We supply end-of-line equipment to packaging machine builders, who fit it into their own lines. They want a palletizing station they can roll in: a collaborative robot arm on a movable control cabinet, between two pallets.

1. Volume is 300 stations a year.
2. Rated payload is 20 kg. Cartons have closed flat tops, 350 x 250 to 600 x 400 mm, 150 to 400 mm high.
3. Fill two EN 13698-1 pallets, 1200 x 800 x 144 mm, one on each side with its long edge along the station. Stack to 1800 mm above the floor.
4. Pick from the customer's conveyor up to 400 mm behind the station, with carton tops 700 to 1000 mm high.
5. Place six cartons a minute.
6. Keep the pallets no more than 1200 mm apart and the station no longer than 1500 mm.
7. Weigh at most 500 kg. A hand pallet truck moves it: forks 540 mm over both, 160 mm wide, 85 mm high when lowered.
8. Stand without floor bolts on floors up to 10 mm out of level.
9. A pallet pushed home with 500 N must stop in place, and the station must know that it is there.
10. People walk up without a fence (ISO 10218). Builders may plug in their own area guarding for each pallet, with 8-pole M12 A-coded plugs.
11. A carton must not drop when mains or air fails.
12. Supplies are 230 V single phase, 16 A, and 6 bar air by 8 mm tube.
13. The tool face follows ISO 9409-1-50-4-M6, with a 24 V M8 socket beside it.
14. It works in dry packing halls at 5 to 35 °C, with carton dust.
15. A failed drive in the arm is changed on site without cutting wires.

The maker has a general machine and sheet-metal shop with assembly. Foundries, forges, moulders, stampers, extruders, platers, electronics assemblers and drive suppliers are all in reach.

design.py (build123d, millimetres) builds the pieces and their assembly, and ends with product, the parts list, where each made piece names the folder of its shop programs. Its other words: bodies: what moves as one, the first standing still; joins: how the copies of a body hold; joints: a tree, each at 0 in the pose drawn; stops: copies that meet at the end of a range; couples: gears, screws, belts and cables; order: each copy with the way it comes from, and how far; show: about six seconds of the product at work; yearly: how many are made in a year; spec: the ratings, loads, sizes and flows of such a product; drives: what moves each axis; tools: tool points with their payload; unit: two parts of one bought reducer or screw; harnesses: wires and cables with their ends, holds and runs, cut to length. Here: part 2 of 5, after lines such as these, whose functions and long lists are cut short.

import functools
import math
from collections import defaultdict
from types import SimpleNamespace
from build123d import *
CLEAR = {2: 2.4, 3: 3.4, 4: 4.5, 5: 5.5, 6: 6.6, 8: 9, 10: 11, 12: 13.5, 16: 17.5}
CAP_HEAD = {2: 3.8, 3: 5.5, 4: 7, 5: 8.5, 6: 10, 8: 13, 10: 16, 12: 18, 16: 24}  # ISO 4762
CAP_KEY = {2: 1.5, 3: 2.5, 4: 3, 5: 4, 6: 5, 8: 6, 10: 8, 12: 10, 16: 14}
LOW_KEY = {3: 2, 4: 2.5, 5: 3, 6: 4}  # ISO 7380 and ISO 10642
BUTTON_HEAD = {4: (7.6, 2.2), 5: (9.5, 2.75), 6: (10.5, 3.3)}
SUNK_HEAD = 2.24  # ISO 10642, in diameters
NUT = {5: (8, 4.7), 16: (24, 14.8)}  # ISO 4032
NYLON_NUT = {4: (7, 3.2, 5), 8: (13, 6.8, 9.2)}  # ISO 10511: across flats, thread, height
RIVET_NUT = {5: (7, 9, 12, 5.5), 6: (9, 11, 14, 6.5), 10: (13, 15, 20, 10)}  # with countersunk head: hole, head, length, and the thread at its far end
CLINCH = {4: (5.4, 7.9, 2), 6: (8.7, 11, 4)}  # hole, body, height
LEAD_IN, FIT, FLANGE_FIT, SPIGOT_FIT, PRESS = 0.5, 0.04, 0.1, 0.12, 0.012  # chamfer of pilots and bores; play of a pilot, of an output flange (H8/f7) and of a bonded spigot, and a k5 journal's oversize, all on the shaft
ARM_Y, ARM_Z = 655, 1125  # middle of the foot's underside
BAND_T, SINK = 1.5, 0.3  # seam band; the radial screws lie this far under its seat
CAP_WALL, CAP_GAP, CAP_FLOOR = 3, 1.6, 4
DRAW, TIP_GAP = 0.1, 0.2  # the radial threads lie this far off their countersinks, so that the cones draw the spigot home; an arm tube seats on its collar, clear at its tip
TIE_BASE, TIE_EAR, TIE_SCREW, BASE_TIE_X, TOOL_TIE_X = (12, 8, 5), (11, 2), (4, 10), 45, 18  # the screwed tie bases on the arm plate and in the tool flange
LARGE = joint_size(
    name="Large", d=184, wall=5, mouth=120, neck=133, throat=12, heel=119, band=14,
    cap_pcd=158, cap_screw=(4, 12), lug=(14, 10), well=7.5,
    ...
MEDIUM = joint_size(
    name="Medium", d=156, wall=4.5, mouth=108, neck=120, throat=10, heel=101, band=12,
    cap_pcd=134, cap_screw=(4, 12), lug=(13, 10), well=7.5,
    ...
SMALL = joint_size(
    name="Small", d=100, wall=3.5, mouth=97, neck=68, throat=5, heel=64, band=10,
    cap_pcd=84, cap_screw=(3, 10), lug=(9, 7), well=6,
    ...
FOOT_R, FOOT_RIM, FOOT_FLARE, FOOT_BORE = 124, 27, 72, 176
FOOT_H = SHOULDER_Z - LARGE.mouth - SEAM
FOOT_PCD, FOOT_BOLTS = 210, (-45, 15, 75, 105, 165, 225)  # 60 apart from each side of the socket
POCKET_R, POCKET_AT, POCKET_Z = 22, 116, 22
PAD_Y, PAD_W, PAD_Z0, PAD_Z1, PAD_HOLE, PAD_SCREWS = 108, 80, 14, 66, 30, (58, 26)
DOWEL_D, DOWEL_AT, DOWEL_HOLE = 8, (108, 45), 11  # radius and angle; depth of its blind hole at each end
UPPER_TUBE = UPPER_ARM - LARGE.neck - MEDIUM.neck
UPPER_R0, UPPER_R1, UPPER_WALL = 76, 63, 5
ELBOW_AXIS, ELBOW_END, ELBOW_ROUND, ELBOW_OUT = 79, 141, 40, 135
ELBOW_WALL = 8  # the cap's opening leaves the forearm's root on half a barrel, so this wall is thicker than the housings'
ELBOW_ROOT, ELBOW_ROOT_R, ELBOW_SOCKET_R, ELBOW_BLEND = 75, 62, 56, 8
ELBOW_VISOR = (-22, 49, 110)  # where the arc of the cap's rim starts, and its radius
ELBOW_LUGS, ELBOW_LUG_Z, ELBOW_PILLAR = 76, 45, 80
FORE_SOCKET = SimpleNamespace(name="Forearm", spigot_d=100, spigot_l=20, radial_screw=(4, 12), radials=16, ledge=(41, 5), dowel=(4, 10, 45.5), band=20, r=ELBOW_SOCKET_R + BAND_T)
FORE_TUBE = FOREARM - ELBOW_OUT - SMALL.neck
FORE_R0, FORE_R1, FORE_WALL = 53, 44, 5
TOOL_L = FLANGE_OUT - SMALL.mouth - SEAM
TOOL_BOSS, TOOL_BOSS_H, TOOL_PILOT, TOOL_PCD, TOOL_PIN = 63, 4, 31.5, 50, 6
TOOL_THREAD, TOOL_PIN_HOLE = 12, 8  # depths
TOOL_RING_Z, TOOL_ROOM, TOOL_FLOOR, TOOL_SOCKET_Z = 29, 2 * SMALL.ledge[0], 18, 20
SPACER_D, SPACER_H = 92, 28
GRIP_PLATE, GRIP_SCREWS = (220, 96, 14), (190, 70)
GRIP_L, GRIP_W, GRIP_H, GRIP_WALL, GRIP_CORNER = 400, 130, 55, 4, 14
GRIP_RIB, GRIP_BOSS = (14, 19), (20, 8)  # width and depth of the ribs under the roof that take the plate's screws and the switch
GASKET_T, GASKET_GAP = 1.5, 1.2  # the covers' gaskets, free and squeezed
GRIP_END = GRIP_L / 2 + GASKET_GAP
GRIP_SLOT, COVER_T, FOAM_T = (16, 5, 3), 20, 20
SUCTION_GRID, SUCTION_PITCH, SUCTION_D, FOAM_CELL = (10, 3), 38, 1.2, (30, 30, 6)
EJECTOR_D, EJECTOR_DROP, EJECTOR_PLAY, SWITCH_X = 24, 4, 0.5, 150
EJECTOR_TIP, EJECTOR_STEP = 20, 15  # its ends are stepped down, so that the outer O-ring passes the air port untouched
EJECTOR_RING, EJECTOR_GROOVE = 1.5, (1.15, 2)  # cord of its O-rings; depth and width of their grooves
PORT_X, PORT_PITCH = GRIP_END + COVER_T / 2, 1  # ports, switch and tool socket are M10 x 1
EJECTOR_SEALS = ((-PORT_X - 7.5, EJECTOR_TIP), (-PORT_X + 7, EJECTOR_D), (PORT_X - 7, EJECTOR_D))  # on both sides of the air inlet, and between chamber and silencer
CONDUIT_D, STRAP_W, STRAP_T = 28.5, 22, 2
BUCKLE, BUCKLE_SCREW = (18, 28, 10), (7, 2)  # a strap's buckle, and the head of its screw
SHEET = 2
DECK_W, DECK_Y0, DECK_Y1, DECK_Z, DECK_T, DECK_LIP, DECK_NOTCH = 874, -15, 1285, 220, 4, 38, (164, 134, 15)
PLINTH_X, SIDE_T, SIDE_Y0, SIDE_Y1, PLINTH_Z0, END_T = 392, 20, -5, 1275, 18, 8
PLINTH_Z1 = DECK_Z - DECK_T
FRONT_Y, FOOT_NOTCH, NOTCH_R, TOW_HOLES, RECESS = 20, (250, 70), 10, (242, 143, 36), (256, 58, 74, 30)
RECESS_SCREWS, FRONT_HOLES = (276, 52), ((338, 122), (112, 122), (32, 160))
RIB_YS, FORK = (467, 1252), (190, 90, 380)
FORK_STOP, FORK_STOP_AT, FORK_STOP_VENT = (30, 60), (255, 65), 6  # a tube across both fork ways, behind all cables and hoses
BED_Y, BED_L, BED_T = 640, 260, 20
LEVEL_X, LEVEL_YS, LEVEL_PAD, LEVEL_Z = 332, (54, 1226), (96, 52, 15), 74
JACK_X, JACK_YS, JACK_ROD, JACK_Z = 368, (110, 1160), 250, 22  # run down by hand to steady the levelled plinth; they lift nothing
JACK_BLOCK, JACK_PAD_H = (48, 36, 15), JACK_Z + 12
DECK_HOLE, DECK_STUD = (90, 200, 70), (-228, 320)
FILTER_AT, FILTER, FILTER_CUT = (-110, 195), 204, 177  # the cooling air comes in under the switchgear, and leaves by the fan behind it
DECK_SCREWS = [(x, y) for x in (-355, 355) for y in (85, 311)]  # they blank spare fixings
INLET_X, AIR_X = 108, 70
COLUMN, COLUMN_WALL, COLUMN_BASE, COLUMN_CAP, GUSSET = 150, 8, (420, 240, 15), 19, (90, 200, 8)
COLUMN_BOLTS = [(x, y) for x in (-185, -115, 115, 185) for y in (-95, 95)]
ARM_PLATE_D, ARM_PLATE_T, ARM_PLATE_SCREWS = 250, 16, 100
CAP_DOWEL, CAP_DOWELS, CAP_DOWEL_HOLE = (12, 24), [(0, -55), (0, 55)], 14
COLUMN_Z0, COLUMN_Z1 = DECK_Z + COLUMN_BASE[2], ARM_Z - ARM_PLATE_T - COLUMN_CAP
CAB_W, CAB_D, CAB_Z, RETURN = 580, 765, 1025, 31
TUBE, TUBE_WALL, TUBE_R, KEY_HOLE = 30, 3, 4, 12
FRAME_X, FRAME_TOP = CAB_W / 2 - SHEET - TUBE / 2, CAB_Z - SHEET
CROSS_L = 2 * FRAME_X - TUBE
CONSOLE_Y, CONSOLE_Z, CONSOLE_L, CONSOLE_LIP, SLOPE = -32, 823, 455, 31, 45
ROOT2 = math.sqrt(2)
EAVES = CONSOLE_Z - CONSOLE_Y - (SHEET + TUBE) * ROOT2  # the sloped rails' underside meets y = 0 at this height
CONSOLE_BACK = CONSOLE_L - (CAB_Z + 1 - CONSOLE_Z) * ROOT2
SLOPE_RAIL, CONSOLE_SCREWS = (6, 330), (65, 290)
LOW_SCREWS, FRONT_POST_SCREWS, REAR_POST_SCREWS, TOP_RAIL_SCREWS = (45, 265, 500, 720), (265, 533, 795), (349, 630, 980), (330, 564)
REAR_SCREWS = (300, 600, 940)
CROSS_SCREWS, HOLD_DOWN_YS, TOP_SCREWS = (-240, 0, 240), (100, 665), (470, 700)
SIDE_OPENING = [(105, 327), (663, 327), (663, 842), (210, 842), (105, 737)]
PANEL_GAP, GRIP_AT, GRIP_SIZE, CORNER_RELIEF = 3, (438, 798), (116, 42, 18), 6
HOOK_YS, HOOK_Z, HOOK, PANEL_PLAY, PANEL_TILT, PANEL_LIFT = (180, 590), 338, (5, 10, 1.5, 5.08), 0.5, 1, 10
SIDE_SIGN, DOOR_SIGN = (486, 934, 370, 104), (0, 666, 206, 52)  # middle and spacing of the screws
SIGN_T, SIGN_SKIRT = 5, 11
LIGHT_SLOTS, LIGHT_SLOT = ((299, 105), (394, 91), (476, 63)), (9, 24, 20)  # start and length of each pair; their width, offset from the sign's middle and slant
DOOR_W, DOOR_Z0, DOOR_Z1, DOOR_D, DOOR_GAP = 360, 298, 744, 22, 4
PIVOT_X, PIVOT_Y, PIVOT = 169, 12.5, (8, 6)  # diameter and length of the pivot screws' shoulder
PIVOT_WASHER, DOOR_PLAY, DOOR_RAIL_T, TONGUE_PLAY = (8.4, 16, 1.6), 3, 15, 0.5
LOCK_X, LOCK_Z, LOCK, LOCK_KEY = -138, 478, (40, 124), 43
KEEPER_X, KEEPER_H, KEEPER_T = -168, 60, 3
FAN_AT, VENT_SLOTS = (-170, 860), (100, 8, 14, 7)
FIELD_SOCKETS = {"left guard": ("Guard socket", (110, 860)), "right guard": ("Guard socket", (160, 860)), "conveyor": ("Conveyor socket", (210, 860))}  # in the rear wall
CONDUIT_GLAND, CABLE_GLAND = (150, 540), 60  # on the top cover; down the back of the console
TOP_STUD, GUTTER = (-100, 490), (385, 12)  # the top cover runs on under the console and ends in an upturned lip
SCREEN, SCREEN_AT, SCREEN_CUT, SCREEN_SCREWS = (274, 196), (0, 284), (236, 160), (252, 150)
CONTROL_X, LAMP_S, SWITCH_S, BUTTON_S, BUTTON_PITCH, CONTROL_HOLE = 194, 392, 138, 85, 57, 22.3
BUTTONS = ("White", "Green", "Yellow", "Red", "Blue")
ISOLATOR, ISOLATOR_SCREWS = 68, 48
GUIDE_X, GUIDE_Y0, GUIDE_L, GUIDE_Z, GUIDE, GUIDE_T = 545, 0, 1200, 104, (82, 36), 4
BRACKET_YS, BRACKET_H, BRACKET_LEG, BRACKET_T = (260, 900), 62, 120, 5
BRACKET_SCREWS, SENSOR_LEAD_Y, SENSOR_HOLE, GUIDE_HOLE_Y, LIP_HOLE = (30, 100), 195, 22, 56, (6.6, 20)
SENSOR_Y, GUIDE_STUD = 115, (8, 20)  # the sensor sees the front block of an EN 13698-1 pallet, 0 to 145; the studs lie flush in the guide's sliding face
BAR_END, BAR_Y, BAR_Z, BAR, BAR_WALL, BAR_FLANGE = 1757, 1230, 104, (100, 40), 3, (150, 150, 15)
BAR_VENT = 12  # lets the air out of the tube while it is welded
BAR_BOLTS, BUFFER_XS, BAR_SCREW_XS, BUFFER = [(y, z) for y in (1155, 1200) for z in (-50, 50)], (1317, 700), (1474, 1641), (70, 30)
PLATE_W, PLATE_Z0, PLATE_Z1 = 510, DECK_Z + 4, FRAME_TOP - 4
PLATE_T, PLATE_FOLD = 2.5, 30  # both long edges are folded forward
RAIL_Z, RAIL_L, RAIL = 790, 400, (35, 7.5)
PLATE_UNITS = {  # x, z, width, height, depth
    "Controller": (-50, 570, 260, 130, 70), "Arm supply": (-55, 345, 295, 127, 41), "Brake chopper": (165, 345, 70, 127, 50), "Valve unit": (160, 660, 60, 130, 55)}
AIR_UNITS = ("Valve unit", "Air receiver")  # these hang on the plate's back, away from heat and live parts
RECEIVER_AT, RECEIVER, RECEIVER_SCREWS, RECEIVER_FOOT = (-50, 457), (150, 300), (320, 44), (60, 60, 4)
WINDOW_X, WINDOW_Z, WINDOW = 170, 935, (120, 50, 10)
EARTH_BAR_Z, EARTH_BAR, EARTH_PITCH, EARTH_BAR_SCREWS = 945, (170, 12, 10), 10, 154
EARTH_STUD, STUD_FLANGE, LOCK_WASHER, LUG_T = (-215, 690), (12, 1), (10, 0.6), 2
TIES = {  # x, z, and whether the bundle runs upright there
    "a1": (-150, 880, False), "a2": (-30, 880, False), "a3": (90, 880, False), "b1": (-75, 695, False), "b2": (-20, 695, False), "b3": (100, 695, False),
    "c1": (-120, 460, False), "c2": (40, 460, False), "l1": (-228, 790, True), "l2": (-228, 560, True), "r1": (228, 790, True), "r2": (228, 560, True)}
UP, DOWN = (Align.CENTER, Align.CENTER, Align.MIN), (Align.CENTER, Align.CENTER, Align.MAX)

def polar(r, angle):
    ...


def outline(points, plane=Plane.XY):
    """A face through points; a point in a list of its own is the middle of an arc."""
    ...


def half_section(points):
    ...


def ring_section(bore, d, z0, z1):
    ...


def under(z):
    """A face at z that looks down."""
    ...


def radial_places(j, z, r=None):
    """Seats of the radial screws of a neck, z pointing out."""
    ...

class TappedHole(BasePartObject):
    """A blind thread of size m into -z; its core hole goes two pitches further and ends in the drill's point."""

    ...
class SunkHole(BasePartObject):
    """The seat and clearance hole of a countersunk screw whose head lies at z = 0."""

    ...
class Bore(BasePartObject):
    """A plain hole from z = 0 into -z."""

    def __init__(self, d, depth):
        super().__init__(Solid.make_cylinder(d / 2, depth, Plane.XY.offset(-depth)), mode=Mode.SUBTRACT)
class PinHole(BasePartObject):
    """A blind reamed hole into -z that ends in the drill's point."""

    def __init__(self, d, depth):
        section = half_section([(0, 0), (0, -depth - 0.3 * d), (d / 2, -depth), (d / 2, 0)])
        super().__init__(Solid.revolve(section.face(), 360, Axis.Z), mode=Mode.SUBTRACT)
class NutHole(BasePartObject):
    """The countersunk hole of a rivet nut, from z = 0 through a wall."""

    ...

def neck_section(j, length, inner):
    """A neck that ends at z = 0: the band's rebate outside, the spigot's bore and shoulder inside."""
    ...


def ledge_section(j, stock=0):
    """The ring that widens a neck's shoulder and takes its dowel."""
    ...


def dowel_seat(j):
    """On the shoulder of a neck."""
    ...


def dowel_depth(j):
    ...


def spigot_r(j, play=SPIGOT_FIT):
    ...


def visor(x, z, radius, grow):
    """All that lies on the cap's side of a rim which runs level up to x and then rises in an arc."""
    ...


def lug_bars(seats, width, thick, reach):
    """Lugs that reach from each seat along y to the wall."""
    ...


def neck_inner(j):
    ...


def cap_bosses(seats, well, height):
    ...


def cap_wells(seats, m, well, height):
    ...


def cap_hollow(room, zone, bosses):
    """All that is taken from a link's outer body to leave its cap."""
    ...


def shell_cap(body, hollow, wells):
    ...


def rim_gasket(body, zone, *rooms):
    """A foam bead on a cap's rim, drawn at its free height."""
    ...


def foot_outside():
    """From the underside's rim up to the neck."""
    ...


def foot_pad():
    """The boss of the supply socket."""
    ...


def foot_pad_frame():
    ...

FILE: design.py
def make_foot():
    neck = [(r, z + FOOT_H) for r, z in neck_section(LARGE, 0, neck_inner(LARGE))[2:]]
    bore, shoulder = FOOT_BORE / 2, neck[-1][1]
    with BuildPart() as foot:
        revolve(half_section([(0, 0), *foot_outside(), *neck, (0, shoulder)]), Axis.Z)
        add(foot_pad())
        revolve(half_section([(0, 0), (bore + LEAD_IN, 0), (bore, LEAD_IN), (bore, 5), (bore - 2, 5), (bore - 2, FOOT_RIM), (neck_inner(LARGE), FOOT_FLARE), neck[-1], (0, shoulder)]),
                Axis.Z, mode=Mode.SUBTRACT)
        revolve(Pos(0, 0, FOOT_H) * ledge_section(LARGE), Axis.Z)
        with Locations(Pos(0, 0, FOOT_H) * dowel_seat(LARGE)):
            Bore(LARGE.dowel[0], LARGE.ledge[1])
        with Locations((0, -PAD_Y, PAD_Z0)):
            Box(2 * FOOT_R, FOOT_R, FOOT_H, align=(Align.CENTER, Align.MAX, Align.MIN), mode=Mode.SUBTRACT)
        with Locations(*[(*polar(POCKET_AT, angle), FOOT_H) for angle in FOOT_BOLTS]):
            Bore(2 * POCKET_R, FOOT_H - POCKET_Z)
        with Locations(*[(*polar(FOOT_PCD / 2, angle), POCKET_Z) for angle in FOOT_BOLTS]):
            Bore(CLEAR[10], POCKET_Z)
        with Locations(Pos(*polar(*DOWEL_AT), 0) * under(0)):
            PinHole(DOWEL_D, DOWEL_HOLE)
        with Locations(foot_pad_frame()):
            Bore(PAD_HOLE, 32)
            with GridLocations(*PAD_SCREWS, 2, 2):
                TappedHole(4, 10)
        with Locations(*radial_places(LARGE, FOOT_H - LARGE.band / 2)):
            SunkHole(LARGE.radial_screw[0], LARGE.r - LARGE.spigot_d / 2)
    return foot.part


def tube_tip(j):
    return j.spigot_l - TIP_GAP


def spigot_end(j, r, z, way):
    """A tube's spigot, from its tip to the rim of the collar at z; way is the side that it points to."""
    tip, face = z + way * tube_tip(j), spigot_r(j)
    return [(face - LEAD_IN, tip), (face, tip - way * LEAD_IN), (face, z), (r, z)]


def upper_skin():
    """The cast outside of the upper arm between its shoulders: two flares and a long cone."""
    top, low, high = UPPER_TUBE, LARGE.r, MEDIUM.r
    return [(low, 7), [(low - 1.5, 11)], (low - 5, 14), [(UPPER_R0 + 3, 21)], (UPPER_R0, 32), (UPPER_R1, top - 22), [(UPPER_R1 + 3, top - 12)], (high - 3, top - 7), (high, top - 5)]


def upper_bore():
    return [(UPPER_R1 - UPPER_WALL, UPPER_TUBE + tube_tip(MEDIUM)), (UPPER_R1 - UPPER_WALL, UPPER_TUBE - 22), (UPPER_R0 - UPPER_WALL, 32), (UPPER_R0 - UPPER_WALL, -tube_tip(LARGE))]


def fore_skin():
    top = FORE_TUBE
    return [(ELBOW_SOCKET_R, 4), (FORE_R0, 12), (FORE_R1, top - 30), [(FORE_R1 + 1.5, top - 15)], (SMALL.r, top - 4)]


def fore_bore():
    top, low, high = FORE_TUBE, FORE_SOCKET.spigot_d / 2 - 8, SMALL.spigot_d / 2 - 8
    return [(high, top + tube_tip(SMALL)), (high, top - 8), (FORE_R1 - FORE_WALL, top - 30), (FORE_R0 - FORE_WALL, 20), (low, 2), (low, -tube_tip(FORE_SOCKET))]


def tube_dowels(length, low, high):
    """Each end's size, and the mouth of its dowel's hole."""
    return [(low, dowel_seat(low) * under(TIP_GAP)), (high, Pos(-high.dowel[2], 0, length + tube_tip(high)))]


def arm_tube(skin, bore, length, low, high):
    with BuildPart() as tube:
        revolve(half_section([*spigot_end(low, skin[0][0], 0, -1), *skin, *spigot_end(high, skin[-1][0], length, 1)[::-1], *bore]), Axis.Z)
        for j, z, inner in ((low, DRAW - low.band / 2, bore[-1][0]), (high, length + high.band / 2 - DRAW, bore[0][0])):
            with Locations(*radial_places(j, z, spigot_r(j))):
                Bore(j.radial_screw[0], spigot_r(j) - inner + 1)
        for j, mouth in tube_dowels(length, low, high):
            with Locations(mouth):
                PinHole(j.dowel[0], dowel_depth(j))
    return tube.part


def make_upper_arm_tube():
    return arm_tube(upper_skin(), upper_bore(), UPPER_TUBE, LARGE, MEDIUM)


def make_forearm_tube():
    return arm_tube(fore_skin(), fore_bore(), FORE_TUBE, FORE_SOCKET, SMALL)


def elbow_socket_frame():
    return Pos(ELBOW_OUT, 0, ELBOW_AXIS) * Rot(0, 90, 0)


@functools.cache
def elbow_body(inset=0.0, blend=True):
    """A barrel round the elbow's axis, z from its neck to its rounded end, blended into the forearm's root along x."""
    r, end, round_ = MEDIUM.r - inset, ELBOW_END - inset, ELBOW_ROUND - inset
    top, start, root = r - 1.5, ELBOW_VISOR[1] - 6, ELBOW_OUT - FORE_SOCKET.spigot_l - 5
    with BuildPart() as body:
        revolve(half_section([(0, -20), (r, -20), (r, start), [(r - 0.6, (start + end - round_) / 2)], (top, end - round_), [(top - round_ + round_ / ROOT2, end - round_ + round_ / ROOT2)], (top - round_, end), (0, end)]), Axis.Z)
        for x, z, radius in ((0, ELBOW_ROOT, ELBOW_ROOT_R), (root / 2, (ELBOW_ROOT + ELBOW_AXIS) / 2, (ELBOW_ROOT_R + ELBOW_SOCKET_R) / 2 - 0.8), (root, ELBOW_AXIS, ELBOW_SOCKET_R)):
            with BuildSketch(Plane.YZ.offset(x)):
                with Locations((0, z)):
                    Circle(radius - inset)
        loft()
        if blend:
            fillet(body.edges().filter_by(GeomType.BSPLINE).filter_by(lambda edge: 20 < edge.center().X < r + 5 and edge.bounding_box().max.X < r + 5), ELBOW_BLEND + inset)
        split(bisect_by=Plane.XY.offset(MEDIUM.band + 1))
    return body.part


def elbow_zone(grow):
    return visor(*ELBOW_VISOR, grow)


def elbow_seats(z):
    return [(x * ELBOW_LUGS / 2, y * ELBOW_LUGS / 2, z) for x in (-1, 1) for y in (-1, 1)]


def elbow_room():
    with BuildPart() as room:
        add(elbow_body(ELBOW_WALL))
        Cylinder(MEDIUM.r - MEDIUM.wall, MEDIUM.spigot_l, align=UP)  # the thick wall starts behind the neck's bore
        add(lug_bars(elbow_seats(ELBOW_LUG_Z), *MEDIUM.lug, MEDIUM.r), mode=Mode.SUBTRACT)
    return room.part


def elbow_neck_section():
    """The neck that takes the elbow joint's output, and the shoulder behind it."""
    neck = [(r, -z) for r, z in neck_section(MEDIUM, MEDIUM.band + 1, neck_inner(MEDIUM))]
    top = MEDIUM.spigot_l + 5
    return [*neck[1:], (neck_inner(MEDIUM), top), (MEDIUM.r - 2, top), (MEDIUM.r - 2, MEDIUM.band + 1)]


def elbow_socket_section():
    j, length = FORE_SOCKET, FORE_SOCKET.spigot_l + 5
    return [(j.ledge[0], -length), (ELBOW_SOCKET_R, -length), (ELBOW_SOCKET_R, 0), *neck_section(j, length, j.ledge[0])[5:]]


def elbow_neck_frame():
    return under(0)


def make_elbow():
    with BuildPart() as elbow:
        add(elbow_body())
        add(elbow_room(), mode=Mode.SUBTRACT)
        add(elbow_zone(CAP_GAP / 2), mode=Mode.SUBTRACT)
        revolve(half_section(elbow_neck_section()), Axis.Z)
        revolve(elbow_socket_frame() * half_section(elbow_socket_section()), Axis((0, 0, ELBOW_AXIS), (1, 0, 0)))
        revolve(elbow_neck_frame() * ledge_section(MEDIUM), Axis.Z)
        for j, neck in ((MEDIUM, elbow_neck_frame()), (FORE_SOCKET, elbow_socket_frame())):
            with Locations(neck * dowel_seat(j)):
                Bore(j.dowel[0], j.ledge[1])
        with Locations(*radial_places(MEDIUM, MEDIUM.band / 2)):
            SunkHole(MEDIUM.radial_screw[0], MEDIUM.r - MEDIUM.spigot_d / 2)
        with Locations(*[elbow_socket_frame() * place for place in radial_places(FORE_SOCKET, -FORE_SOCKET.band / 2)]):
            SunkHole(FORE_SOCKET.radial_screw[0], 7)
        with Locations(*elbow_seats(ELBOW_LUG_Z)):
            Bore(4, MEDIUM.lug[1])
    return elbow.part


def elbow_cap_parts():
    seats = elbow_seats(ELBOW_LUG_Z + ELBOW_PILLAR)
    return elbow_body(), cap_hollow(elbow_body(CAP_WALL, blend=False), elbow_zone(-CAP_GAP / 2), cap_bosses(seats, MEDIUM.well, 30)), cap_wells(seats, 4, MEDIUM.well, 30)


def make_elbow_cap():
    return shell_cap(*elbow_cap_parts())


def make_elbow_gasket():
    return rim_gasket(elbow_body(0.5), elbow_zone, elbow_body(CAP_WALL - 0.2))


# ---------------------------------------------------------------- tool flange and gripper
def tool_flange_section():
    j, face, floor = SMALL, -TOOL_L, TOOL_FLOOR - TOOL_L
    neck = neck_section(j, 0, TOOL_ROOM / 2)[2:]
    return [(0, face + 6), (TOOL_PILOT / 2, face + 6), (TOOL_PILOT / 2, face + LEAD_IN), (TOOL_PILOT / 2 + LEAD_IN, face), (TOOL_BOSS / 2 - LEAD_IN, face), (TOOL_BOSS / 2, face + LEAD_IN),
            (TOOL_BOSS / 2, face + TOOL_BOSS_H), (j.r - 2, face + TOOL_BOSS_H), (j.r, face + TOOL_BOSS_H + 2), (j.r, -TOOL_RING_Z - j.band), (j.r - BAND_T, -TOOL_RING_Z - j.band),
            (j.r - BAND_T, -TOOL_RING_Z), (j.r, -TOOL_RING_Z), *neck, (TOOL_ROOM / 2, floor), (0, floor)]


def tool_socket_frame():
    return Pos(SMALL.r - 1, 0, -TOOL_SOCKET_Z) * Rot(0, 90, 0)


def tool_tie_seat():
    return Pos(TOOL_TIE_X, 0, TOOL_FLOOR - TOOL_L)


def make_tool_flange():
    with BuildPart() as flange:
        revolve(half_section(tool_flange_section()), Axis.Z)
        with Locations(under(-TOOL_L)):
            with PolarLocations(TOOL_PCD / 2, 4, 45):
                TappedHole(6, TOOL_THREAD)
            with Locations((TOOL_PCD / 2, 0)):
                PinHole(TOOL_PIN, TOOL_PIN_HOLE)
        with Locations(*radial_places(SMALL, -SMALL.band / 2)):
            SunkHole(SMALL.radial_screw[0], SMALL.r - SMALL.spigot_d / 2)
        with Locations(tool_socket_frame()):  # seat and thread of the tool socket
            Cylinder(7, 2, align=UP, mode=Mode.SUBTRACT)
            Bore(10, 13)
        with Locations(dowel_seat(SMALL)):
            PinHole(SMALL.dowel[0], dowel_depth(SMALL))
        with Locations(tool_tie_seat() * Pos(0, TIE_EAR[0])):
            TappedHole(*TIE_SCREW)
    return flange.part


def spacer_section():
    r, pilot = SPACER_D / 2, (TOOL_PILOT - FIT) / 2
    return [(10, -SPACER_H), (r - 1, -SPACER_H), (r, 1 - SPACER_H), (r, -1), (r - 1, 0), (pilot, 0), (pilot, 4.5), (pilot - LEAD_IN, 5), (10, 5)]


def make_tool_spacer():
    with BuildPart() as spacer:
        revolve(half_section(spacer_section()), Axis.Z)
        with PolarLocations(TOOL_PCD / 2, 4, 45):
            Bore(CLEAR[6], SPACER_H)
        with Locations((TOOL_PCD / 2, 0)):
            PinHole(TOOL_PIN, 13)
    return spacer.part


def make_gripper_plate():
    length, width, thick = GRIP_PLATE
    with BuildPart() as plate:
        with BuildSketch():
            RectangleRounded(length, width, 8)
        extrude(amount=thick)
        with Locations((0, 0, thick)), GridLocations(*GRIP_SCREWS, 2, 2):
            Bore(CLEAR[6], thick)
        with Locations(under(0)), PolarLocations(TOOL_PCD / 2, 4, 45):
            Bore(CLEAR[6], thick)
            Bore(11, 7)
    return plate.part


def gripper_section():
    """Outline and chamber of the extrusion in (y, z); its underside is z = 0."""
    w, h, c, wall = GRIP_W / 2, GRIP_H, GRIP_CORNER, GRIP_WALL
    below, width, depth = GRIP_SLOT
    side = [(w, 0), (w, h - below - width / 2), (w - depth, h - below - width / 2), (w - depth, h - below + width / 2), (w, h - below + width / 2), (w, h - 2), (w - 2, h)]
    outer, inner, rib, boss = (GRIP_SCREWS[1] + GRIP_RIB[0]) / 2, (GRIP_SCREWS[1] - GRIP_RIB[0]) / 2, h - GRIP_RIB[1], GRIP_BOSS[0] / 2
    roof = [(w - c, h - wall), (outer, h - wall), (outer, rib), (inner, rib), (inner, h - wall), (boss, h - wall), (boss, h - GRIP_BOSS[1])]
    room = [(w - c, wall), (w - c, c), (w - wall - 2, c), (w - wall - 2, h - c), (w - c, h - c), *roof]
    return [half + [(-y, z) for y, z in half[::-1]] for half in (side, room)]


def cover_screws():
    return [(y * (GRIP_W - GRIP_CORNER - 2) / 2, GRIP_H / 2 + z * (GRIP_H - GRIP_CORNER) / 2) for y in (-1, 1) for z in (-1, 1)]


def cover_outline():
    """The slots in the extrusion's sides run out through gasket and cover."""
    below, width, depth = GRIP_SLOT
    with BuildSketch() as face:
        with Locations((0, GRIP_H / 2)):
            RectangleRounded(GRIP_W, GRIP_H, 3)
        with Locations(*both([(GRIP_W / 2, GRIP_H - below)])):
            SlotOverall(2 * depth, width, mode=Mode.SUBTRACT)
    return face.sketch


def make_gripper_body():
    outer, room = gripper_section()
    with BuildPart() as body:
        extrude(outline(outer, Plane.YZ), GRIP_L / 2, both=True)
        extrude(outline(room, Plane.YZ), GRIP_L / 2, both=True, mode=Mode.SUBTRACT)
        with Locations(under(0)), GridLocations(SUCTION_PITCH, SUCTION_PITCH, *SUCTION_GRID):  # each hole throttles its cell of the foam
            Bore(SUCTION_D, GRIP_WALL)
        with Locations((0, 0, GRIP_H)):
            with GridLocations(*GRIP_SCREWS, 2, 2):
                TappedHole(6, 13)
            with Locations((SWITCH_X, 0)):
                Bore(10, GRIP_BOSS[1])
        with Locations(*[Pos(way * GRIP_L / 2, y, z) * Rot(0, 90 * way, 0) for way in (-1, 1) for y, z in cover_screws()]):
            TappedHole(5, 13)
    return body.part


def make_gripper_gasket():
    """Between the extrusion's sawn end and a cover."""
    with BuildPart() as gasket:
        with BuildSketch():
            add(cover_outline())
            add(outline(gripper_section()[1]), mode=Mode.SUBTRACT)
            with Locations(*cover_screws()):
                Circle(CLEAR[5] / 2, mode=Mode.SUBTRACT)
        extrude(amount=GASKET_T)
    return gasket.part


def make_gripper_cover():
    """z from the extrusion's end outward, y up."""
    with BuildPart() as cover:
        with BuildSketch():
            add(cover_outline())
        extrude(amount=COVER_T)
        with Locations(*[(x, y, COVER_T) for x, y in cover_screws()]):
            Bore(CLEAR[5], COVER_T)
            Bore(10, 6)
        with Locations((0, GRIP_H / 2 - EJECTOR_DROP, COVER_T)):
            Bore(EJECTOR_TIP, COVER_T)
        with Locations((0, GRIP_H / 2 - EJECTOR_DROP, EJECTOR_STEP)):
            Bore(EJECTOR_D, EJECTOR_STEP)
        for d, z in ((EJECTOR_D, 0), (EJECTOR_TIP, EJECTOR_STEP)):  # lead-ins for the O-rings
            with Locations((0, GRIP_H / 2 - EJECTOR_DROP, z)):
                Cone(d / 2 + LEAD_IN, d / 2, LEAD_IN, align=UP, mode=Mode.SUBTRACT)
        with Locations(Pos(0, GRIP_H, COVER_T / 2) * Rot(-90, 0, 0)):  # air port
            Bore(10, GRIP_H / 2)
    return cover.part


def make_foam_pad():
    with BuildPart() as foam:
        with BuildSketch():
            RectangleRounded(2 * (GRIP_END + COVER_T), GRIP_W, 3)
            with GridLocations(SUCTION_PITCH, SUCTION_PITCH, *SUCTION_GRID):
                RectangleRounded(*FOAM_CELL, mode=Mode.SUBTRACT)
        extrude(amount=FOAM_T)
    return foam.part


def make_ejector():
    """Nozzle end at -z, fed through a groove all round; silencer at +z. It draws from the chamber through its windows."""
    end, collar, r, tip, (depth, width) = GRIP_END, GRIP_END - EJECTOR_PLAY, EJECTOR_D / 2 - 0.05, EJECTOR_TIP / 2 - 0.05, EJECTOR_GROOVE
    half = [(r + 2, collar), (r, collar), (r, end + EJECTOR_STEP - 1), (tip, end + EJECTOR_STEP - 1), (tip, end + COVER_T)]
    passage = [(6, end + COVER_T), (6, 60 - end), (1, 10 - end), (1, -end), (5, -end - 4), (5, 4 - end - COVER_T), (0, 4 - end - COVER_T)]
    with BuildPart() as ejector:
        revolve(half_section([(0, -end - COVER_T), *[(x, -z) for x, z in half[::-1]], *half, *passage]), Axis.Z)
        for z, d, wide, deep in [(-PORT_X, EJECTOR_D, 6, 2), *[(z, d, width, depth) for z, d in EJECTOR_SEALS]]:
            revolve(ring_section(d - 2 * deep, d, z - wide / 2, z + wide / 2), Axis.Z, mode=Mode.SUBTRACT)
        with Locations(*[Pos(0, 0, z - end) * Rot(0, -90, 0) for z in (-COVER_T / 2, 40, 70, 100)]):
            Cylinder(2.5, r + 3, align=UP, mode=Mode.SUBTRACT)
    return ejector.part


def make_strap(r_low, r_high):
    with BuildPart() as strap:
        half = STRAP_W / 2
        revolve(half_section([(r_low, -half), (r_low + STRAP_T, -half), (r_high + STRAP_T, half), (r_high, half)]), Axis.Z)
    return strap.part


def make_conduit_holder(out, d, length):
    """A saddle on x = 0, which its strap holds, and a screwed collar round the conduit."""
    ear = d / 2 + 5.5 if d < 2 * CONDUIT_D else d / 2 - 3
    with BuildPart() as holder:
        with Locations((out, 0)):
            Cylinder(d / 2, length)
        chamfer(holder.edges().filter_by(GeomType.CIRCLE), (d - CONDUIT_D) / 6)
        with Locations((out, 0)):
            Box(14, 2 * ear + 11, 26)
        Box(10, 44, 30, align=(Align.MIN, Align.CENTER, Align.CENTER))
        Box(out, 20, 24, align=(Align.MIN, Align.CENTER, Align.CENTER))
        with Locations(*[Pos(out + 7, y, 0) * Rot(0, 90, 0) for y in (-ear, ear)]):
            Cylinder(4, 3, align=UP)
        with Locations((out, 0)):
            Hole(CONDUIT_D / 2)
    return holder.part


def make_buckle():
    with BuildPart() as buckle:
        Box(*BUCKLE, align=UP)
        fillet(buckle.edges().filter_by(Axis.Y).group_by(Axis.Z)[-1], 3)
    return buckle.part


# ---------------------------------------------------------------- sheet and tube features
def bent_wall(a, b, height, t=SHEET, ears=0, shape=None):
    """A wall bent up square from the edge a-b of a flat that lies on z = 0, left of that edge. shape: its far corners (along, height)."""
    run, start = Vector(b) - Vector(a), 2 * t
    edge = Plane(Vector(a), x_dir=run, z_dir=(0, 0, 1)).location
    with BuildPart() as wall:
        with BuildSketch(Plane.YZ):
            with Locations((0, start)):
                Circle(start)
                Circle(t, mode=Mode.SUBTRACT)
                Rectangle(start, start, align=(Align.MAX, Align.MAX), mode=Mode.INTERSECT)
        extrude(amount=run.length)
        corners = shape or [(run.length + ears, height), (-ears, height)]
        extrude(outline([(-ears, start), (run.length + ears, start), *corners], Plane.XZ.offset(t)), t, dir=(0, -1, 0))
    return edge * wall.part


def bent_strip(points, t):
    """The section of a strip along a middle line, bent to an inner radius of its thickness."""
    with BuildSketch() as strip:
        with BuildLine():
            FilletPolyline(*points, radius=1.5 * t)
        trace(line_width=t)
    return strip.sketch


def box_section(w, h, wall, r, plane):
    with BuildSketch(plane) as section:
        RectangleRounded(w, h, r)
        RectangleRounded(w - 2 * wall, h - 2 * wall, r - wall, mode=Mode.SUBTRACT)
    return section.sketch


def grown(points, by):
    with BuildSketch() as sketch:
        add(outline(points))
        offset(amount=by, kind=Kind.INTERSECTION)
    return sketch.sketch


def both(points):
    return [(way * x, y) for x, y in points for way in (-1, 1)]


def corners(x, y, w, h):
    return [(x + a * w / 2, y + b * h / 2) for a in (-1, 1) for b in (-1, 1)]


# ---------------------------------------------------------------- plinth
def deck_nuts():
    return DECK_SCREWS + both([(FRAME_X, HOLD_DOWN_YS[0])])


def deck_holes():
    """(diameter, places) seen from above."""
    return [(CLINCH[6][0], deck_nuts()), (5, [DECK_STUD]), (CLEAR[8], both([(FRAME_X, HOLD_DOWN_YS[1])])), (CLEAR[12], both([(JACK_X, y) for y in JACK_YS])),
            (CLEAR[16], [(x, BED_Y + y) for x, y in COLUMN_BOLTS]), (DECK_HOLE[2], [DECK_HOLE[:2]])]


def make_deck():
    """It lies on its top, so x runs the other way."""
    edge = 2 * DECK_T
    x, y0, y1, (wide, narrow, deep) = DECK_W / 2 - edge, DECK_Y0 + edge, DECK_Y1 - edge, DECK_NOTCH
    notched = [(2 * x + edge, DECK_LIP), (x + wide / 2, DECK_LIP), (x + narrow / 2, DECK_LIP - deep), (x - narrow / 2, DECK_LIP - deep), (x - wide / 2, DECK_LIP), (-edge, DECK_LIP)]
    with BuildPart() as deck:
        with BuildSketch():
            Polygon((-x, y0), (x, y0), (x, y1), (-x, y1), align=None)
            for d, spots in deck_holes():
                with Locations(*[(-a, b) for a, b in spots]):
                    Circle(d / 2, mode=Mode.SUBTRACT)
            with Locations((-FILTER_AT[0], FILTER_AT[1])):
                RectangleRounded(FILTER_CUT, FILTER_CUT, 2, mode=Mode.SUBTRACT)
        extrude(amount=DECK_T)
        add(bent_wall((-x, y0), (x, y0), DECK_LIP, DECK_T, edge, notched))
        add(bent_wall((x, y1), (-x, y1), DECK_LIP, DECK_T, edge))
        add(bent_wall((x, y0), (x, y1), DECK_LIP, DECK_T))
        add(bent_wall((-x, y1), (-x, y0), DECK_LIP, DECK_T))
    return deck.part


def flat_plate(points, t, holes=(), windows=(), rounds=()):
    """A cut plate: holes are (diameter, places), windows (x, y, width, height, corner radius), rounds (radius, corners)."""
    with BuildPart() as plate:
        with BuildSketch() as blank:
            add(outline(points))
            for r, spots in rounds:
                fillet([v for v in blank.vertices() if any(math.dist((v.X, v.Y), spot) < 0.01 for spot in spots)], r)
            for d, spots in holes:
                with Locations(*spots):
                    Circle(d / 2, mode=Mode.SUBTRACT)
            for x, y, w, h, r in windows:
                with Locations((x, y)):
                    RectangleRounded(w, h, r, mode=Mode.SUBTRACT)
        extrude(amount=t)
    return plate.part


def oblong(x0, x1, y0, y1):
    return [(x0, y0), (x1, y0), (x1, y1), (x0, y1)]


def centred(w, h):
    return oblong(-w / 2, w / 2, -h / 2, h / 2)


def make_plinth_side():
    brackets = [(y - s, GUIDE_Z) for y in BRACKET_YS for s in BRACKET_SCREWS]
    return flat_plate(oblong(SIDE_Y0, SIDE_Y1, PLINTH_Z0, PLINTH_Z1), SIDE_T, [(8, brackets), (10, [(y, BAR_Z + z) for y, z in BAR_BOLTS]), (SENSOR_HOLE, [(SENSOR_LEAD_Y, GUIDE_Z)])])


def recess_screws():
    return corners(0, RECESS[2], *RECESS_SCREWS)


def make_plinth_front():
    (x, z), (w, h, middle, _) = FOOT_NOTCH, RECESS
    edge = [(-x, PLINTH_Z0), (x, PLINTH_Z0), (x, z), (PLINTH_X, z), (PLINTH_X, PLINTH_Z1), (-PLINTH_X, PLINTH_Z1), (-PLINTH_X, z), (-x, z)]
    return flat_plate(edge, END_T, [(TOW_HOLES[2], both([TOW_HOLES[:2]])), (6, both(FRONT_HOLES)), (5, recess_screws())], [(0, middle, w, h, 4)], [(NOTCH_R, both([(x, PLINTH_Z0), (x, z)]))])


def make_plinth_rib():
    """With the openings for a pallet truck's forks, which run on to the sides as room for a spanner at the feet."""
    w, h, pitch = FORK
    inner, outer, top, notch = (pitch - w) / 2, (pitch + w) / 2, PLINTH_Z0 + h, FOOT_NOTCH[1]
    half = [(inner, PLINTH_Z0), (inner, top), (outer, top), (outer, notch), (PLINTH_X, notch), (PLINTH_X, PLINTH_Z1)]
    return flat_plate(half + [(-x, z) for x, z in half[::-1]], END_T)


def make_fork_stop():
    """It halts the forks about a metre in, with their wheels well past the station's centre of mass."""
    with BuildPart() as stop:
        extrude(box_section(*FORK_STOP, TUBE_WALL, TUBE_R, Plane.YZ), PLINTH_X, both=True)
        with Locations(under(-FORK_STOP[1] / 2)):
            Bore(FORK_STOP_VENT, TUBE_WALL)
    return stop.part


def make_column_bed():
    return flat_plate(centred(2 * PLINTH_X, BED_L), BED_T, [(16, COLUMN_BOLTS), (6, both([(FRAME_X, HOLD_DOWN_YS[1] - BED_Y)]))])


def make_foot_pad():
    length, width, t = LEVEL_PAD
    return flat_plate(oblong(PLINTH_X - LEVEL_X - length, PLINTH_X - LEVEL_X, -width / 2, width / 2), t, [(16, [(0, 0)])])


def make_jack_block():
    return flat_plate(centred(*JACK_BLOCK[:2]), JACK_BLOCK[2], [(12, [(0, 0)])])


def make_socket_pan():
    """The recess for mains and air: z runs from its back to the plinth's front plate."""
    w, h, _, deep = RECESS
    x, top = w / 2 + SHEET / 2, deep - SHEET / 2
    tall = RECESS_SCREWS[1] + 14
    with BuildPart() as pan:
        strip = bent_strip([(-x - 22, top), (-x, top), (-x, SHEET / 2), (x, SHEET / 2), (x, top), (x + 22, top)], SHEET)
        extrude(Plane.XZ * strip, tall / 2, both=True)
        add(bent_wall((2 * SHEET - w / 2, -tall / 2), (w / 2 - 2 * SHEET, -tall / 2), deep - 1))
        with Locations(*[(a, b, deep) for a, b in corners(0, 0, *RECESS_SCREWS)]):
            Bore(CLEAR[5], SHEET)
        with Locations((INLET_X, -12, SHEET)):
            Bore(20.3, SHEET)
        with Locations((AIR_X, 6, SHEET)):
            Bore(16.3, SHEET)
    return pan.part


# ---------------------------------------------------------------- column
def make_column():
    with BuildPart() as column:
        extrude(box_section(COLUMN, COLUMN, COLUMN_WALL, 2 * COLUMN_WALL, Plane.XY), COLUMN_Z1 - COLUMN_Z0)
    return column.part


def make_column_base():
    return flat_plate(centred(*COLUMN_BASE[:2]), COLUMN_BASE[2], [(CLEAR[16], COLUMN_BOLTS), (20, [(0, ARM_Y - BED_Y)])])


def make_column_cap():
    with BuildPart() as cap:
        with BuildSketch():
            RectangleRounded(COLUMN, COLUMN, 2 * COLUMN_WALL)
            with GridLocations(ARM_PLATE_SCREWS, ARM_PLATE_SCREWS, 2, 2):
                Circle(6, mode=Mode.SUBTRACT)
        extrude(amount=COLUMN_CAP)
        with Locations((0, 0, COLUMN_CAP)), Locations(*CAP_DOWELS):
            PinHole(CAP_DOWEL[0], CAP_DOWEL_HOLE)
    return cap.part


def make_gusset():
    w, h, t = GUSSET
    return flat_plate([(12, 0), (w, 0), (w, 15), (15, h), (0, h), (0, 12)], t)


def arm_plate_section():
    r, pilot = ARM_PLATE_D / 2, (FOOT_BORE - SPIGOT_FIT) / 2
    return [(0, -ARM_PLATE_T), (r - 1, -ARM_PLATE_T), (r, 1 - ARM_PLATE_T), (r, -1), (r - 1, 0), (pilot, 0), (pilot, 3), (pilot - 1, 4), (0, 4)]


def base_tie_seat():
    return Pos(BASE_TIE_X, 0, 4) * Rot(0, 0, 90)


def make_arm_plate():
    with BuildPart() as plate:
        revolve(half_section(arm_plate_section()), Axis.Z)
        with Locations((0, 0, 4)), GridLocations(ARM_PLATE_SCREWS, ARM_PLATE_SCREWS, 2, 2):
            Bore(CLEAR[12], ARM_PLATE_T + 4)
        with Locations((0, 0, 4)), Locations(*CAP_DOWELS):
            Bore(CAP_DOWEL[0], ARM_PLATE_T + 4)
        with Locations(*[polar(FOOT_PCD / 2, angle) for angle in FOOT_BOLTS]):
            Bore(10, ARM_PLATE_T)
        with Locations(polar(*DOWEL_AT)):
            PinHole(DOWEL_D, DOWEL_HOLE)
        with Locations(base_tie_seat() * Pos(0, TIE_EAR[0])):
            TappedHole(*TIE_SCREW)
    return plate.part

# ---------------------------------------------------------------- cabinet frame
FRAME_Y0, FRAME_Y1, FRAME_Z0 = SHEET + TUBE / 2, CAB_D - SHEET - TUBE / 2, DECK_Z + TUBE / 2
# Each tube along x: from, to, mitres at both ends, holes for rivet nuts in both y walls (so that it serves left and right) and in its top, and holes for hold-down screws
FRAME_TUBES = {
    "Low rail": (2 * SHEET, CAB_D - SHEET, (0, 0), LOW_SCREWS, (), HOLD_DOWN_YS),
    "Top rail": (FRAME_TOP - TUBE / 2 - EAVES, CAB_D - SHEET, (SLOPE, 0), TOP_RAIL_SCREWS, TOP_SCREWS, ()),
    "Front post": (DECK_Z + TUBE, EAVES + FRAME_Y0, (0, SLOPE), FRONT_POST_SCREWS, (), ()),
    "Rear post": (DECK_Z + TUBE, FRAME_TOP - TUBE, (0, 0), REAR_POST_SCREWS, REAR_SCREWS, ()),
    "Slope rail": (*SLOPE_RAIL, (0, 0), (), CONSOLE_SCREWS, ()),
    "Cross rail": (-CROSS_L / 2, CROSS_L / 2, (0, 0), (), CROSS_SCREWS, ())}
SIDE_SEATS = {side: Pos(0, side * TUBE / 2, 0) * Rot(-90 * side, 0, 0) for side in (-1, 1)}


def frame_nut_seats(name, side):
    """In the top, and in the y wall on that side."""
    across, on_top = FRAME_TUBES[name][3:5]
    return [Pos(x, 0, TUBE / 2) for x in on_top] + [Pos(x, 0, 0) * SIDE_SEATS[side] for x in across]


def make_frame_tube(name):
    start, end, mitres, across, _, through = FRAME_TUBES[name]
    with BuildPart() as tube:
        extrude(box_section(TUBE, TUBE, TUBE_WALL, TUBE_R, Plane.YZ.offset(start - TUBE)), end - start + 2 * TUBE)
        for x, mitre, way in zip((start, end), mitres, (1, -1)):
            split(bisect_by=Plane((x, 0, 0), z_dir=(way, 0, -way * math.tan(math.radians(mitre)))))
        with Locations(*frame_nut_seats(name, -1), *[Pos(x, 0, 0) * SIDE_SEATS[1] for x in across]):
            NutHole(5, TUBE_WALL)
        for x in through:  # the screw's head passes the upper wall, and bears on the lower
            with Locations((x, 0, TUBE / 2)):
                Bore(CLEAR[6], TUBE)
                Bore(KEY_HOLE, TUBE_WALL)
    return tube.part


def make_door_rail():
    return flat_plate(oblong(-CROSS_L / 2, CROSS_L / 2, SHEET, SHEET + TUBE), DOOR_RAIL_T, [(6, [(PIVOT_X, PIVOT_Y)])])


def make_door_keeper():
    return flat_plate(oblong(-CROSS_L / 2, KEEPER_X, -KEEPER_H / 2, KEEPER_H / 2), KEEPER_T)


# ---------------------------------------------------------------- cabinet skin
def side_screws():
    return ([(y, FRAME_Z0) for y in LOW_SCREWS] + [(FRAME_Y0, z) for z in FRONT_POST_SCREWS] + [(FRAME_Y1, z) for z in REAR_POST_SCREWS]
            + [(y, FRAME_TOP - TUBE / 2) for y in TOP_RAIL_SCREWS])


def light_slots():
    _, offset, slant = LIGHT_SLOT
    return [(Pos(y, SIDE_SIGN[1] + side * offset) * Rot(0, 0, side * slant) * Pos(length / 2, 0), length) for y, length in LIGHT_SLOTS for side in (-1, 1)]


def make_side_wall(right=False):
    """x runs to the rear, y up and z into the cabinet."""
    front, top = 2 * SHEET, EAVES - 1
    with BuildPart() as wall:
        with BuildSketch():
            Polygon((front, DECK_Z), (CAB_D - SHEET, DECK_Z), (CAB_D - SHEET, CAB_Z), (CAB_Z - EAVES, CAB_Z), (front, EAVES + front), align=None)
            add(outline(SIDE_OPENING), mode=Mode.SUBTRACT)
            with Locations(*SIDE_OPENING):
                Circle(CORNER_RELIEF / 2, mode=Mode.SUBTRACT)
            for place, length in light_slots():
                with Locations(place):
                    SlotCenterToCenter(length, LIGHT_SLOT[0], mode=Mode.SUBTRACT)
            with Locations(*side_screws()):
                Circle(CLEAR[5] / 2, mode=Mode.SUBTRACT)
            with Locations(*corners(*SIDE_SIGN)):
                Circle(CLEAR[4] / 2, mode=Mode.SUBTRACT)
        extrude(amount=SHEET)
        add(bent_wall((front, top), (front, DECK_Z), RETURN))
        if right:
            mirror(about=Plane.YZ, mode=Mode.REPLACE)
    return wall.part


def make_panel_frame():
    """The rebate behind a side wall's opening."""
    with BuildPart() as frame:
        with BuildSketch():
            add(grown(SIDE_OPENING, 20))
            add(grown(SIDE_OPENING, -15), mode=Mode.SUBTRACT)
            with Locations(*[(y, HOOK_Z + HOOK[1] / 2 + 0.1) for y in HOOK_YS]):
                SlotCenterToCenter(HOOK[1], HOOK[0] + 0.2, rotation=90, mode=Mode.SUBTRACT)
        extrude(amount=SHEET)
    return frame.part


def make_side_panel():
    with BuildPart() as panel:
        with BuildSketch():
            add(grown(SIDE_OPENING, -PANEL_GAP))
            fillet(vertices(), 2)
            with Locations(GRIP_AT):
                Rectangle(GRIP_SIZE[0] - 10, GRIP_SIZE[1] - 10, mode=Mode.SUBTRACT)
            with Locations(*[(y, HOOK_Z) for y in HOOK_YS]):
                Circle(HOOK[0] / 2, mode=Mode.SUBTRACT)
        extrude(amount=SHEET)
    return panel.part


def make_sign_plate(sign, skirt=0):
    w, h = sign[2:]
    return flat_plate(oblong(-w / 2 - 10, w / 2 + 10, -h / 2 - 6.5 - skirt, h / 2 + 6.5), SIGN_T, [(CLEAR[4], corners(0, 0, w, h))])


def front_screws():
    return [(x, z) for x in CROSS_SCREWS for z in (FRAME_Z0, EAVES - 2 - TUBE / 2)]


def make_front_wall():
    x = CAB_W / 2 - RETURN - 2
    opening = (0, (DOOR_Z0 + DOOR_Z1) / 2, DOOR_W + 2 * DOOR_GAP, DOOR_Z1 - DOOR_Z0 + 2 * DOOR_GAP, 1)
    return flat_plate(oblong(-x, x, DECK_Z, EAVES - 1), SHEET, [(CLEAR[5], front_screws()), (CORNER_RELIEF, corners(*opening[:4]))], [opening])


def rear_screws():
    return both([(FRAME_X, z) for z in REAR_SCREWS]) + [(x, FRAME_TOP - TUBE / 2) for x in CROSS_SCREWS]


def make_rear_wall():
    """With slots for the fan and holes for the field sockets."""
    w, h, pitch, count = VENT_SLOTS
    slots = [(FAN_AT[0], FAN_AT[1] + (k - count // 2) * pitch, w - 10, h, 3) for k in range(count)]
    holes = [(CLEAR[5], rear_screws()), (CLEAR[4], corners(*FAN_AT, 105, 105)), (16.3, [at for _, at in FIELD_SOCKETS.values()])]
    return flat_plate(oblong(-CAB_W / 2, CAB_W / 2, DECK_Z, CAB_Z), SHEET, holes, slots)


def make_top_cover():
    x, (y, lip) = CAB_W / 2 - SHEET - 0.5, GUTTER
    holes = [(CLEAR[5], both([(FRAME_X, y) for y in TOP_SCREWS])), (25.3, [CONDUIT_GLAND]), (5, [TOP_STUD])]
    with BuildPart() as cover:
        add(flat_plate(oblong(-x, x, y, CAB_D - SHEET - 0.5), SHEET, holes, [(0, ARM_Y, COLUMN + 4, COLUMN + 4, 2 * COLUMN_WALL)]))
        add(bent_wall((-x, y), (x, y), lip))
    return cover.part


def control_spots():
    """The console's 22 mm holes, as the operator sees them."""
    buttons = {name: ((k - 2) * BUTTON_PITCH, BUTTON_S) for k, name in enumerate(BUTTONS)}
    return {**buttons, "stop": (CONTROL_X, SWITCH_S), "isolator": (-CONTROL_X, SWITCH_S), "left lamp": (-CONTROL_X, LAMP_S), "right lamp": (CONTROL_X, LAMP_S)}


def make_console():
    """It lies on its face: y runs up the slope, and x the other way."""
    edge = 2 * SHEET
    x, y0, y1 = CAB_W / 2 - edge, edge, CONSOLE_L - edge
    knee, run = CONSOLE_L - CONSOLE_BACK + CONSOLE_LIP - edge, y1 - y0
    cheek = [(run, CONSOLE_BACK - edge), (knee, CONSOLE_LIP), (0, CONSOLE_LIP)]
    with BuildPart() as console:
        with BuildSketch():
            Polygon(*oblong(-x, x, y0, y1), align=None)
            with Locations(SCREEN_AT):
                RectangleRounded(*SCREEN_CUT, 2, mode=Mode.SUBTRACT)
            with Locations(*control_spots().values()):
                Circle(CONTROL_HOLE / 2, mode=Mode.SUBTRACT)
            with Locations(*corners(*SCREEN_AT, *SCREEN_SCREWS), *corners(CONTROL_X, SWITCH_S, ISOLATOR_SCREWS, ISOLATOR_SCREWS)):
                Circle(CLEAR[4] / 2, mode=Mode.SUBTRACT)
            with Locations(*both([(FRAME_X, s) for s in CONSOLE_SCREWS])):
                Circle(CLEAR[5] / 2, mode=Mode.SUBTRACT)
        extrude(amount=SHEET)
        add(bent_wall((-x, y0), (x, y0), CONSOLE_LIP, ears=edge))
        add(bent_wall((x, y1), (-x, y1), CONSOLE_BACK - 1, ears=edge))
        add(bent_wall((x, y0), (x, y1), 0, shape=cheek))
        add(bent_wall((-x, y1), (-x, y0), 0, shape=[(run - s, depth) for s, depth in cheek[::-1]]))
        with Locations(Pos(0, CONSOLE_L, CABLE_GLAND) * Rot(-90, 0, 0)):
            Bore(25.3, SHEET)
    return console.part


def make_door():
    """It lies on its face, so x runs the other way."""
    edge = 2 * SHEET
    x, y0, y1 = DOOR_W / 2 - edge, DOOR_Z0 + edge, DOOR_Z1 - edge
    with BuildPart() as door:
        with BuildSketch():
            Polygon(*oblong(-x, x, y0, y1), align=None)
            with Locations((-LOCK_X, LOCK_Z)):
                Rectangle(LOCK[0] - 10, LOCK[1] - 10, mode=Mode.SUBTRACT)
            with Locations(*corners(*DOOR_SIGN)):
                Circle(CLEAR[4] / 2, mode=Mode.SUBTRACT)
        extrude(amount=SHEET)
        ring = oblong(-x, x, y0, y1)
        for a, b in zip(ring, ring[1:] + ring[:1]):
            add(bent_wall(a, b, DOOR_D))
        with Locations(Pos(-PIVOT_X, DOOR_Z0, PIVOT_Y) * Rot(90, 0, 0)):
            Bore(PIVOT[0] + 0.5, DOOR_Z1 - DOOR_Z0)
    return door.part


def plate_unit_screws(name):
    if name == "Air receiver":
        return corners(*RECEIVER_AT, *RECEIVER_SCREWS)
    x, z, w, h, _ = PLATE_UNITS[name]
    return corners(x, z, w - 20, h + 14)


def rail_screws():
    return [(x, RAIL_Z) for x in (10 - RAIL_L / 2, -20, RAIL_L / 2 - 10)]


def plate_screws():
    return [(x, z) for x in CROSS_SCREWS for z in (FRAME_Z0, FRAME_TOP - TUBE / 2)]


def earth_bar_screws():
    return both([(EARTH_BAR_SCREWS / 2, EARTH_BAR_Z)])


def plate_nuts():
    """Those for the front."""
    return rail_screws() + earth_bar_screws() + [spot for name in PLATE_UNITS if name not in AIR_UNITS for spot in plate_unit_screws(name)]


def air_nuts():
    return [spot for name in AIR_UNITS for spot in plate_unit_screws(name)]


def make_mounting_plate():
    """Pairs of slots leave the bridges for the cable ties."""
    holes, windows = [(CLINCH[4][0], plate_nuts() + air_nuts()), (CLEAR[5], plate_screws()), (5, [EARTH_STUD])], [(*at, *WINDOW) for at in both([(WINDOW_X, WINDOW_Z)])]
    slots = [(x + way * 6 * upright, z + way * 6 * (not upright), *((5, 10) if upright else (10, 5)), 1) for x, z, upright in TIES.values() for way in (-1, 1)]
    x = PLATE_W / 2 - 2 * PLATE_T
    with BuildPart() as plate:
        add(flat_plate(oblong(-x, x, PLATE_Z0, PLATE_Z1), PLATE_T, holes, windows + slots))
        add(bent_wall((x, PLATE_Z0), (x, PLATE_Z1), PLATE_FOLD, PLATE_T))
        add(bent_wall((-x, PLATE_Z1), (-x, PLATE_Z0), PLATE_FOLD, PLATE_T))
    return plate.part


# ---------------------------------------------------------------- pallet guides and stop bars
def make_guide():
    """Its web lies on z = 0, and y runs along the pallet."""
    (h, lip), x = GUIDE, GUIDE[0] / 2 - 2 * GUIDE_T
    cut = [(GUIDE_L, lip), (25, lip), (0, 16)]
    with BuildPart() as guide:
        with BuildSketch():
            Polygon(*oblong(-x, x, GUIDE_Y0, GUIDE_Y0 + GUIDE_L), align=None)
            for d, ys in ((GUIDE_STUD[0], [y + s for y in BRACKET_YS for s in BRACKET_SCREWS]), (18, [SENSOR_Y]), (14, [GUIDE_HOLE_Y])):
                with Locations(*[(0, y) for y in ys]):
                    Circle(d / 2, mode=Mode.SUBTRACT)
        extrude(amount=GUIDE_T)
        add(bent_wall((x, GUIDE_Y0), (x, GUIDE_Y0 + GUIDE_L), lip, GUIDE_T, shape=cut))
        add(bent_wall((-x, GUIDE_Y0 + GUIDE_L), (-x, GUIDE_Y0), lip, GUIDE_T, shape=[(GUIDE_L - y, z) for y, z in cut[::-1]]))
        with Locations(Pos(h / 2, GUIDE_HOLE_Y, LIP_HOLE[1]) * Rot(0, 90, 0)):
            Bore(LIP_HOLE[0], h)
    return guide.part


def make_guide_bracket():
    near, far = PLINTH_X + SIDE_T + BRACKET_T / 2, GUIDE_X - GUIDE_T - BRACKET_T / 2
    with BuildPart() as bracket:
        extrude(bent_strip([(near, -BRACKET_LEG), (near, 0), (far, 0), (far, BRACKET_LEG)], BRACKET_T), BRACKET_H / 2, both=True)
        for x, d, ys in ((near, CLEAR[8], [-s for s in BRACKET_SCREWS]), (near, SENSOR_HOLE + 2, [SENSOR_LEAD_Y - BRACKET_YS[0]]), (far, CLEAR[8], BRACKET_SCREWS)):
            with Locations(*[Pos(x + BRACKET_T / 2, y, 0) * Rot(0, 90, 0) for y in ys]):
                Bore(d, BRACKET_T)
    return bracket.part


BAR_START = PLINTH_X + SIDE_T + BAR_FLANGE[2]


def bar_seats(xs):
    return [Pos(x, -BAR[1] / 2, 0) * Rot(90, 0, 0) for x in xs]


def make_stop_bar():
    h, w = BAR
    with BuildPart() as bar:
        extrude(box_section(w, h, BAR_WALL, 2 * BAR_WALL, Plane.YZ.offset(BAR_START)), BAR_END - BAR_WALL - BAR_START)
        for m, xs in ((10, BUFFER_XS), (6, BAR_SCREW_XS)):
            with Locations(*bar_seats(xs)):
                NutHole(m, BAR_WALL)
    return bar.part


def make_bar_flange():
    w, h, t = BAR_FLANGE
    rear = BAR_Y + BAR[1] + 10
    return flat_plate(oblong(rear - w, rear, -h / 2, h / 2), t, [(CLEAR[10], BAR_BOLTS), (BAR_VENT, [(BAR_Y + BAR[1] / 2, 0)])])


def make_bar_end():
    with BuildPart() as end:
        with BuildSketch():
            RectangleRounded(BAR[1], BAR[0], 2 * BAR_WALL)
        extrude(amount=BAR_WALL)
    return end.part


# ---------------------------------------------------------------- standard parts
def turned_part(points, hexagons=()):
    """A part of revolution with hexagons (across flats, z from, z to, bore); a negative size sinks a socket."""
    with BuildPart() as part:
        revolve(half_section(points), Axis.Z)
        for flats, z0, z1, bore in hexagons:
            with BuildSketch(Plane.XY.offset(z0)):
                RegularPolygon(abs(flats) / 2, 6, major_radius=False)
                if bore:
                    Circle(bore / 2, mode=Mode.SUBTRACT)
            extrude(amount=z1 - z0, mode=Mode.ADD if flats > 0 else Mode.SUBTRACT)
    return part.part


def shank(m, length):
    return [(0, -length), (0.4 * m, -length), (m / 2, 0.1 * m - length)]


def make_cap_screw(m, length):
    r = CAP_HEAD[m] / 2
    return turned_part([*shank(m, length), (m / 2, 0), (r, 0), (r, 0.9 * m), (r - 0.1 * m, m), (0, m)], [(-CAP_KEY[m], 0.45 * m, m, 0)])


def make_button_screw(m, length):
    d, h = BUTTON_HEAD[m]
    return turned_part([*shank(m, length), (m / 2, 0), (d / 2, 0), (d / 2, 0.15 * h), (0.43 * d, 0.5 * h), (0.25 * d, h), (0, h)], [(-LOW_KEY[m], 0.3 * h, h, 0)])


def make_sunk_screw(m, length):
    r = SUNK_HEAD * m / 2
    return turned_part([*shank(m, length), (m / 2, m / 2 - r), (r, 0), (0, 0)], [(-LOW_KEY[m], -0.44 * m, 0, 0)])


def make_nut(m, flats=None, height=None):
    flats, height = (flats, height) if flats else NUT[m]
    return turned_part([(m / 2, 0), (flats / 2 - 0.2, 0), (flats / 2 - 0.2, height), (m / 2, height)], [(flats, 0, height, m)])


def make_nylon_nut(m):
    flats, thread, height = NYLON_NUT[m]
    return turned_part([(m / 2, 0), (flats / 2 - 0.2, 0), (flats / 2 - 0.2, thread), (0.4 * flats, height), (m / 2, height)], [(flats, 0, thread, m)])


def make_rivet_nut(m):
    """Its head lies flush at z = 0; the collar that it folds behind the wall isn't drawn"""
    hole, head, length, thread = RIVET_NUT[m]
    neck = m / 2 + 0.3
    return turned_part([(neck, 0), (head / 2, 0), (hole / 2, (hole - head) / 2), (hole / 2, -length), (m / 2, -length), (m / 2, thread - length), (neck, thread - length)])


def make_clinch_nut(m):
    hole, body, height = CLINCH[m]
    return turned_part([(m / 2, -0.9), (hole / 2, -0.9), (hole / 2, 0), (body / 2, 0), (body / 2, height), (m / 2, height)])


def make_weld_stud():
    """M5 x 12, with a wide flange that is left bare for the lug."""
    d, t = STUD_FLANGE
    return turned_part([(0, 0), (d / 2, 0), (d / 2, t), (2.5, t), (2.5, 11.5), (2, 12), (0, 12)])


def make_earth_nut():
    """M5, standing on its captive toothed washer."""
    (flats, height), (d, t) = NUT[5], LOCK_WASHER
    return turned_part([(2.5, 0), (d / 2, 0), (d / 2, t), (flats / 2 - 0.2, t), (flats / 2 - 0.2, t + height), (2.5, t + height)], [(flats, t, t + height, 5)])


def make_pin(d, z0, z1):
    return turned_part([(0, z0), (d / 2, z0), (d / 2, z1 - 0.1 * d), (0.4 * d, z1), (0, z1)])


def make_pillar(m, height):
    return turned_part([*shank(m, 6), (m / 2, 0), (m / 2 + 1, 0), (m / 2 + 1, height), (m / 2, height), (m / 2, height - 9), (0, height - 9)], [({3: 5.5, 4: 7}[m], 0, height, m + 1)])
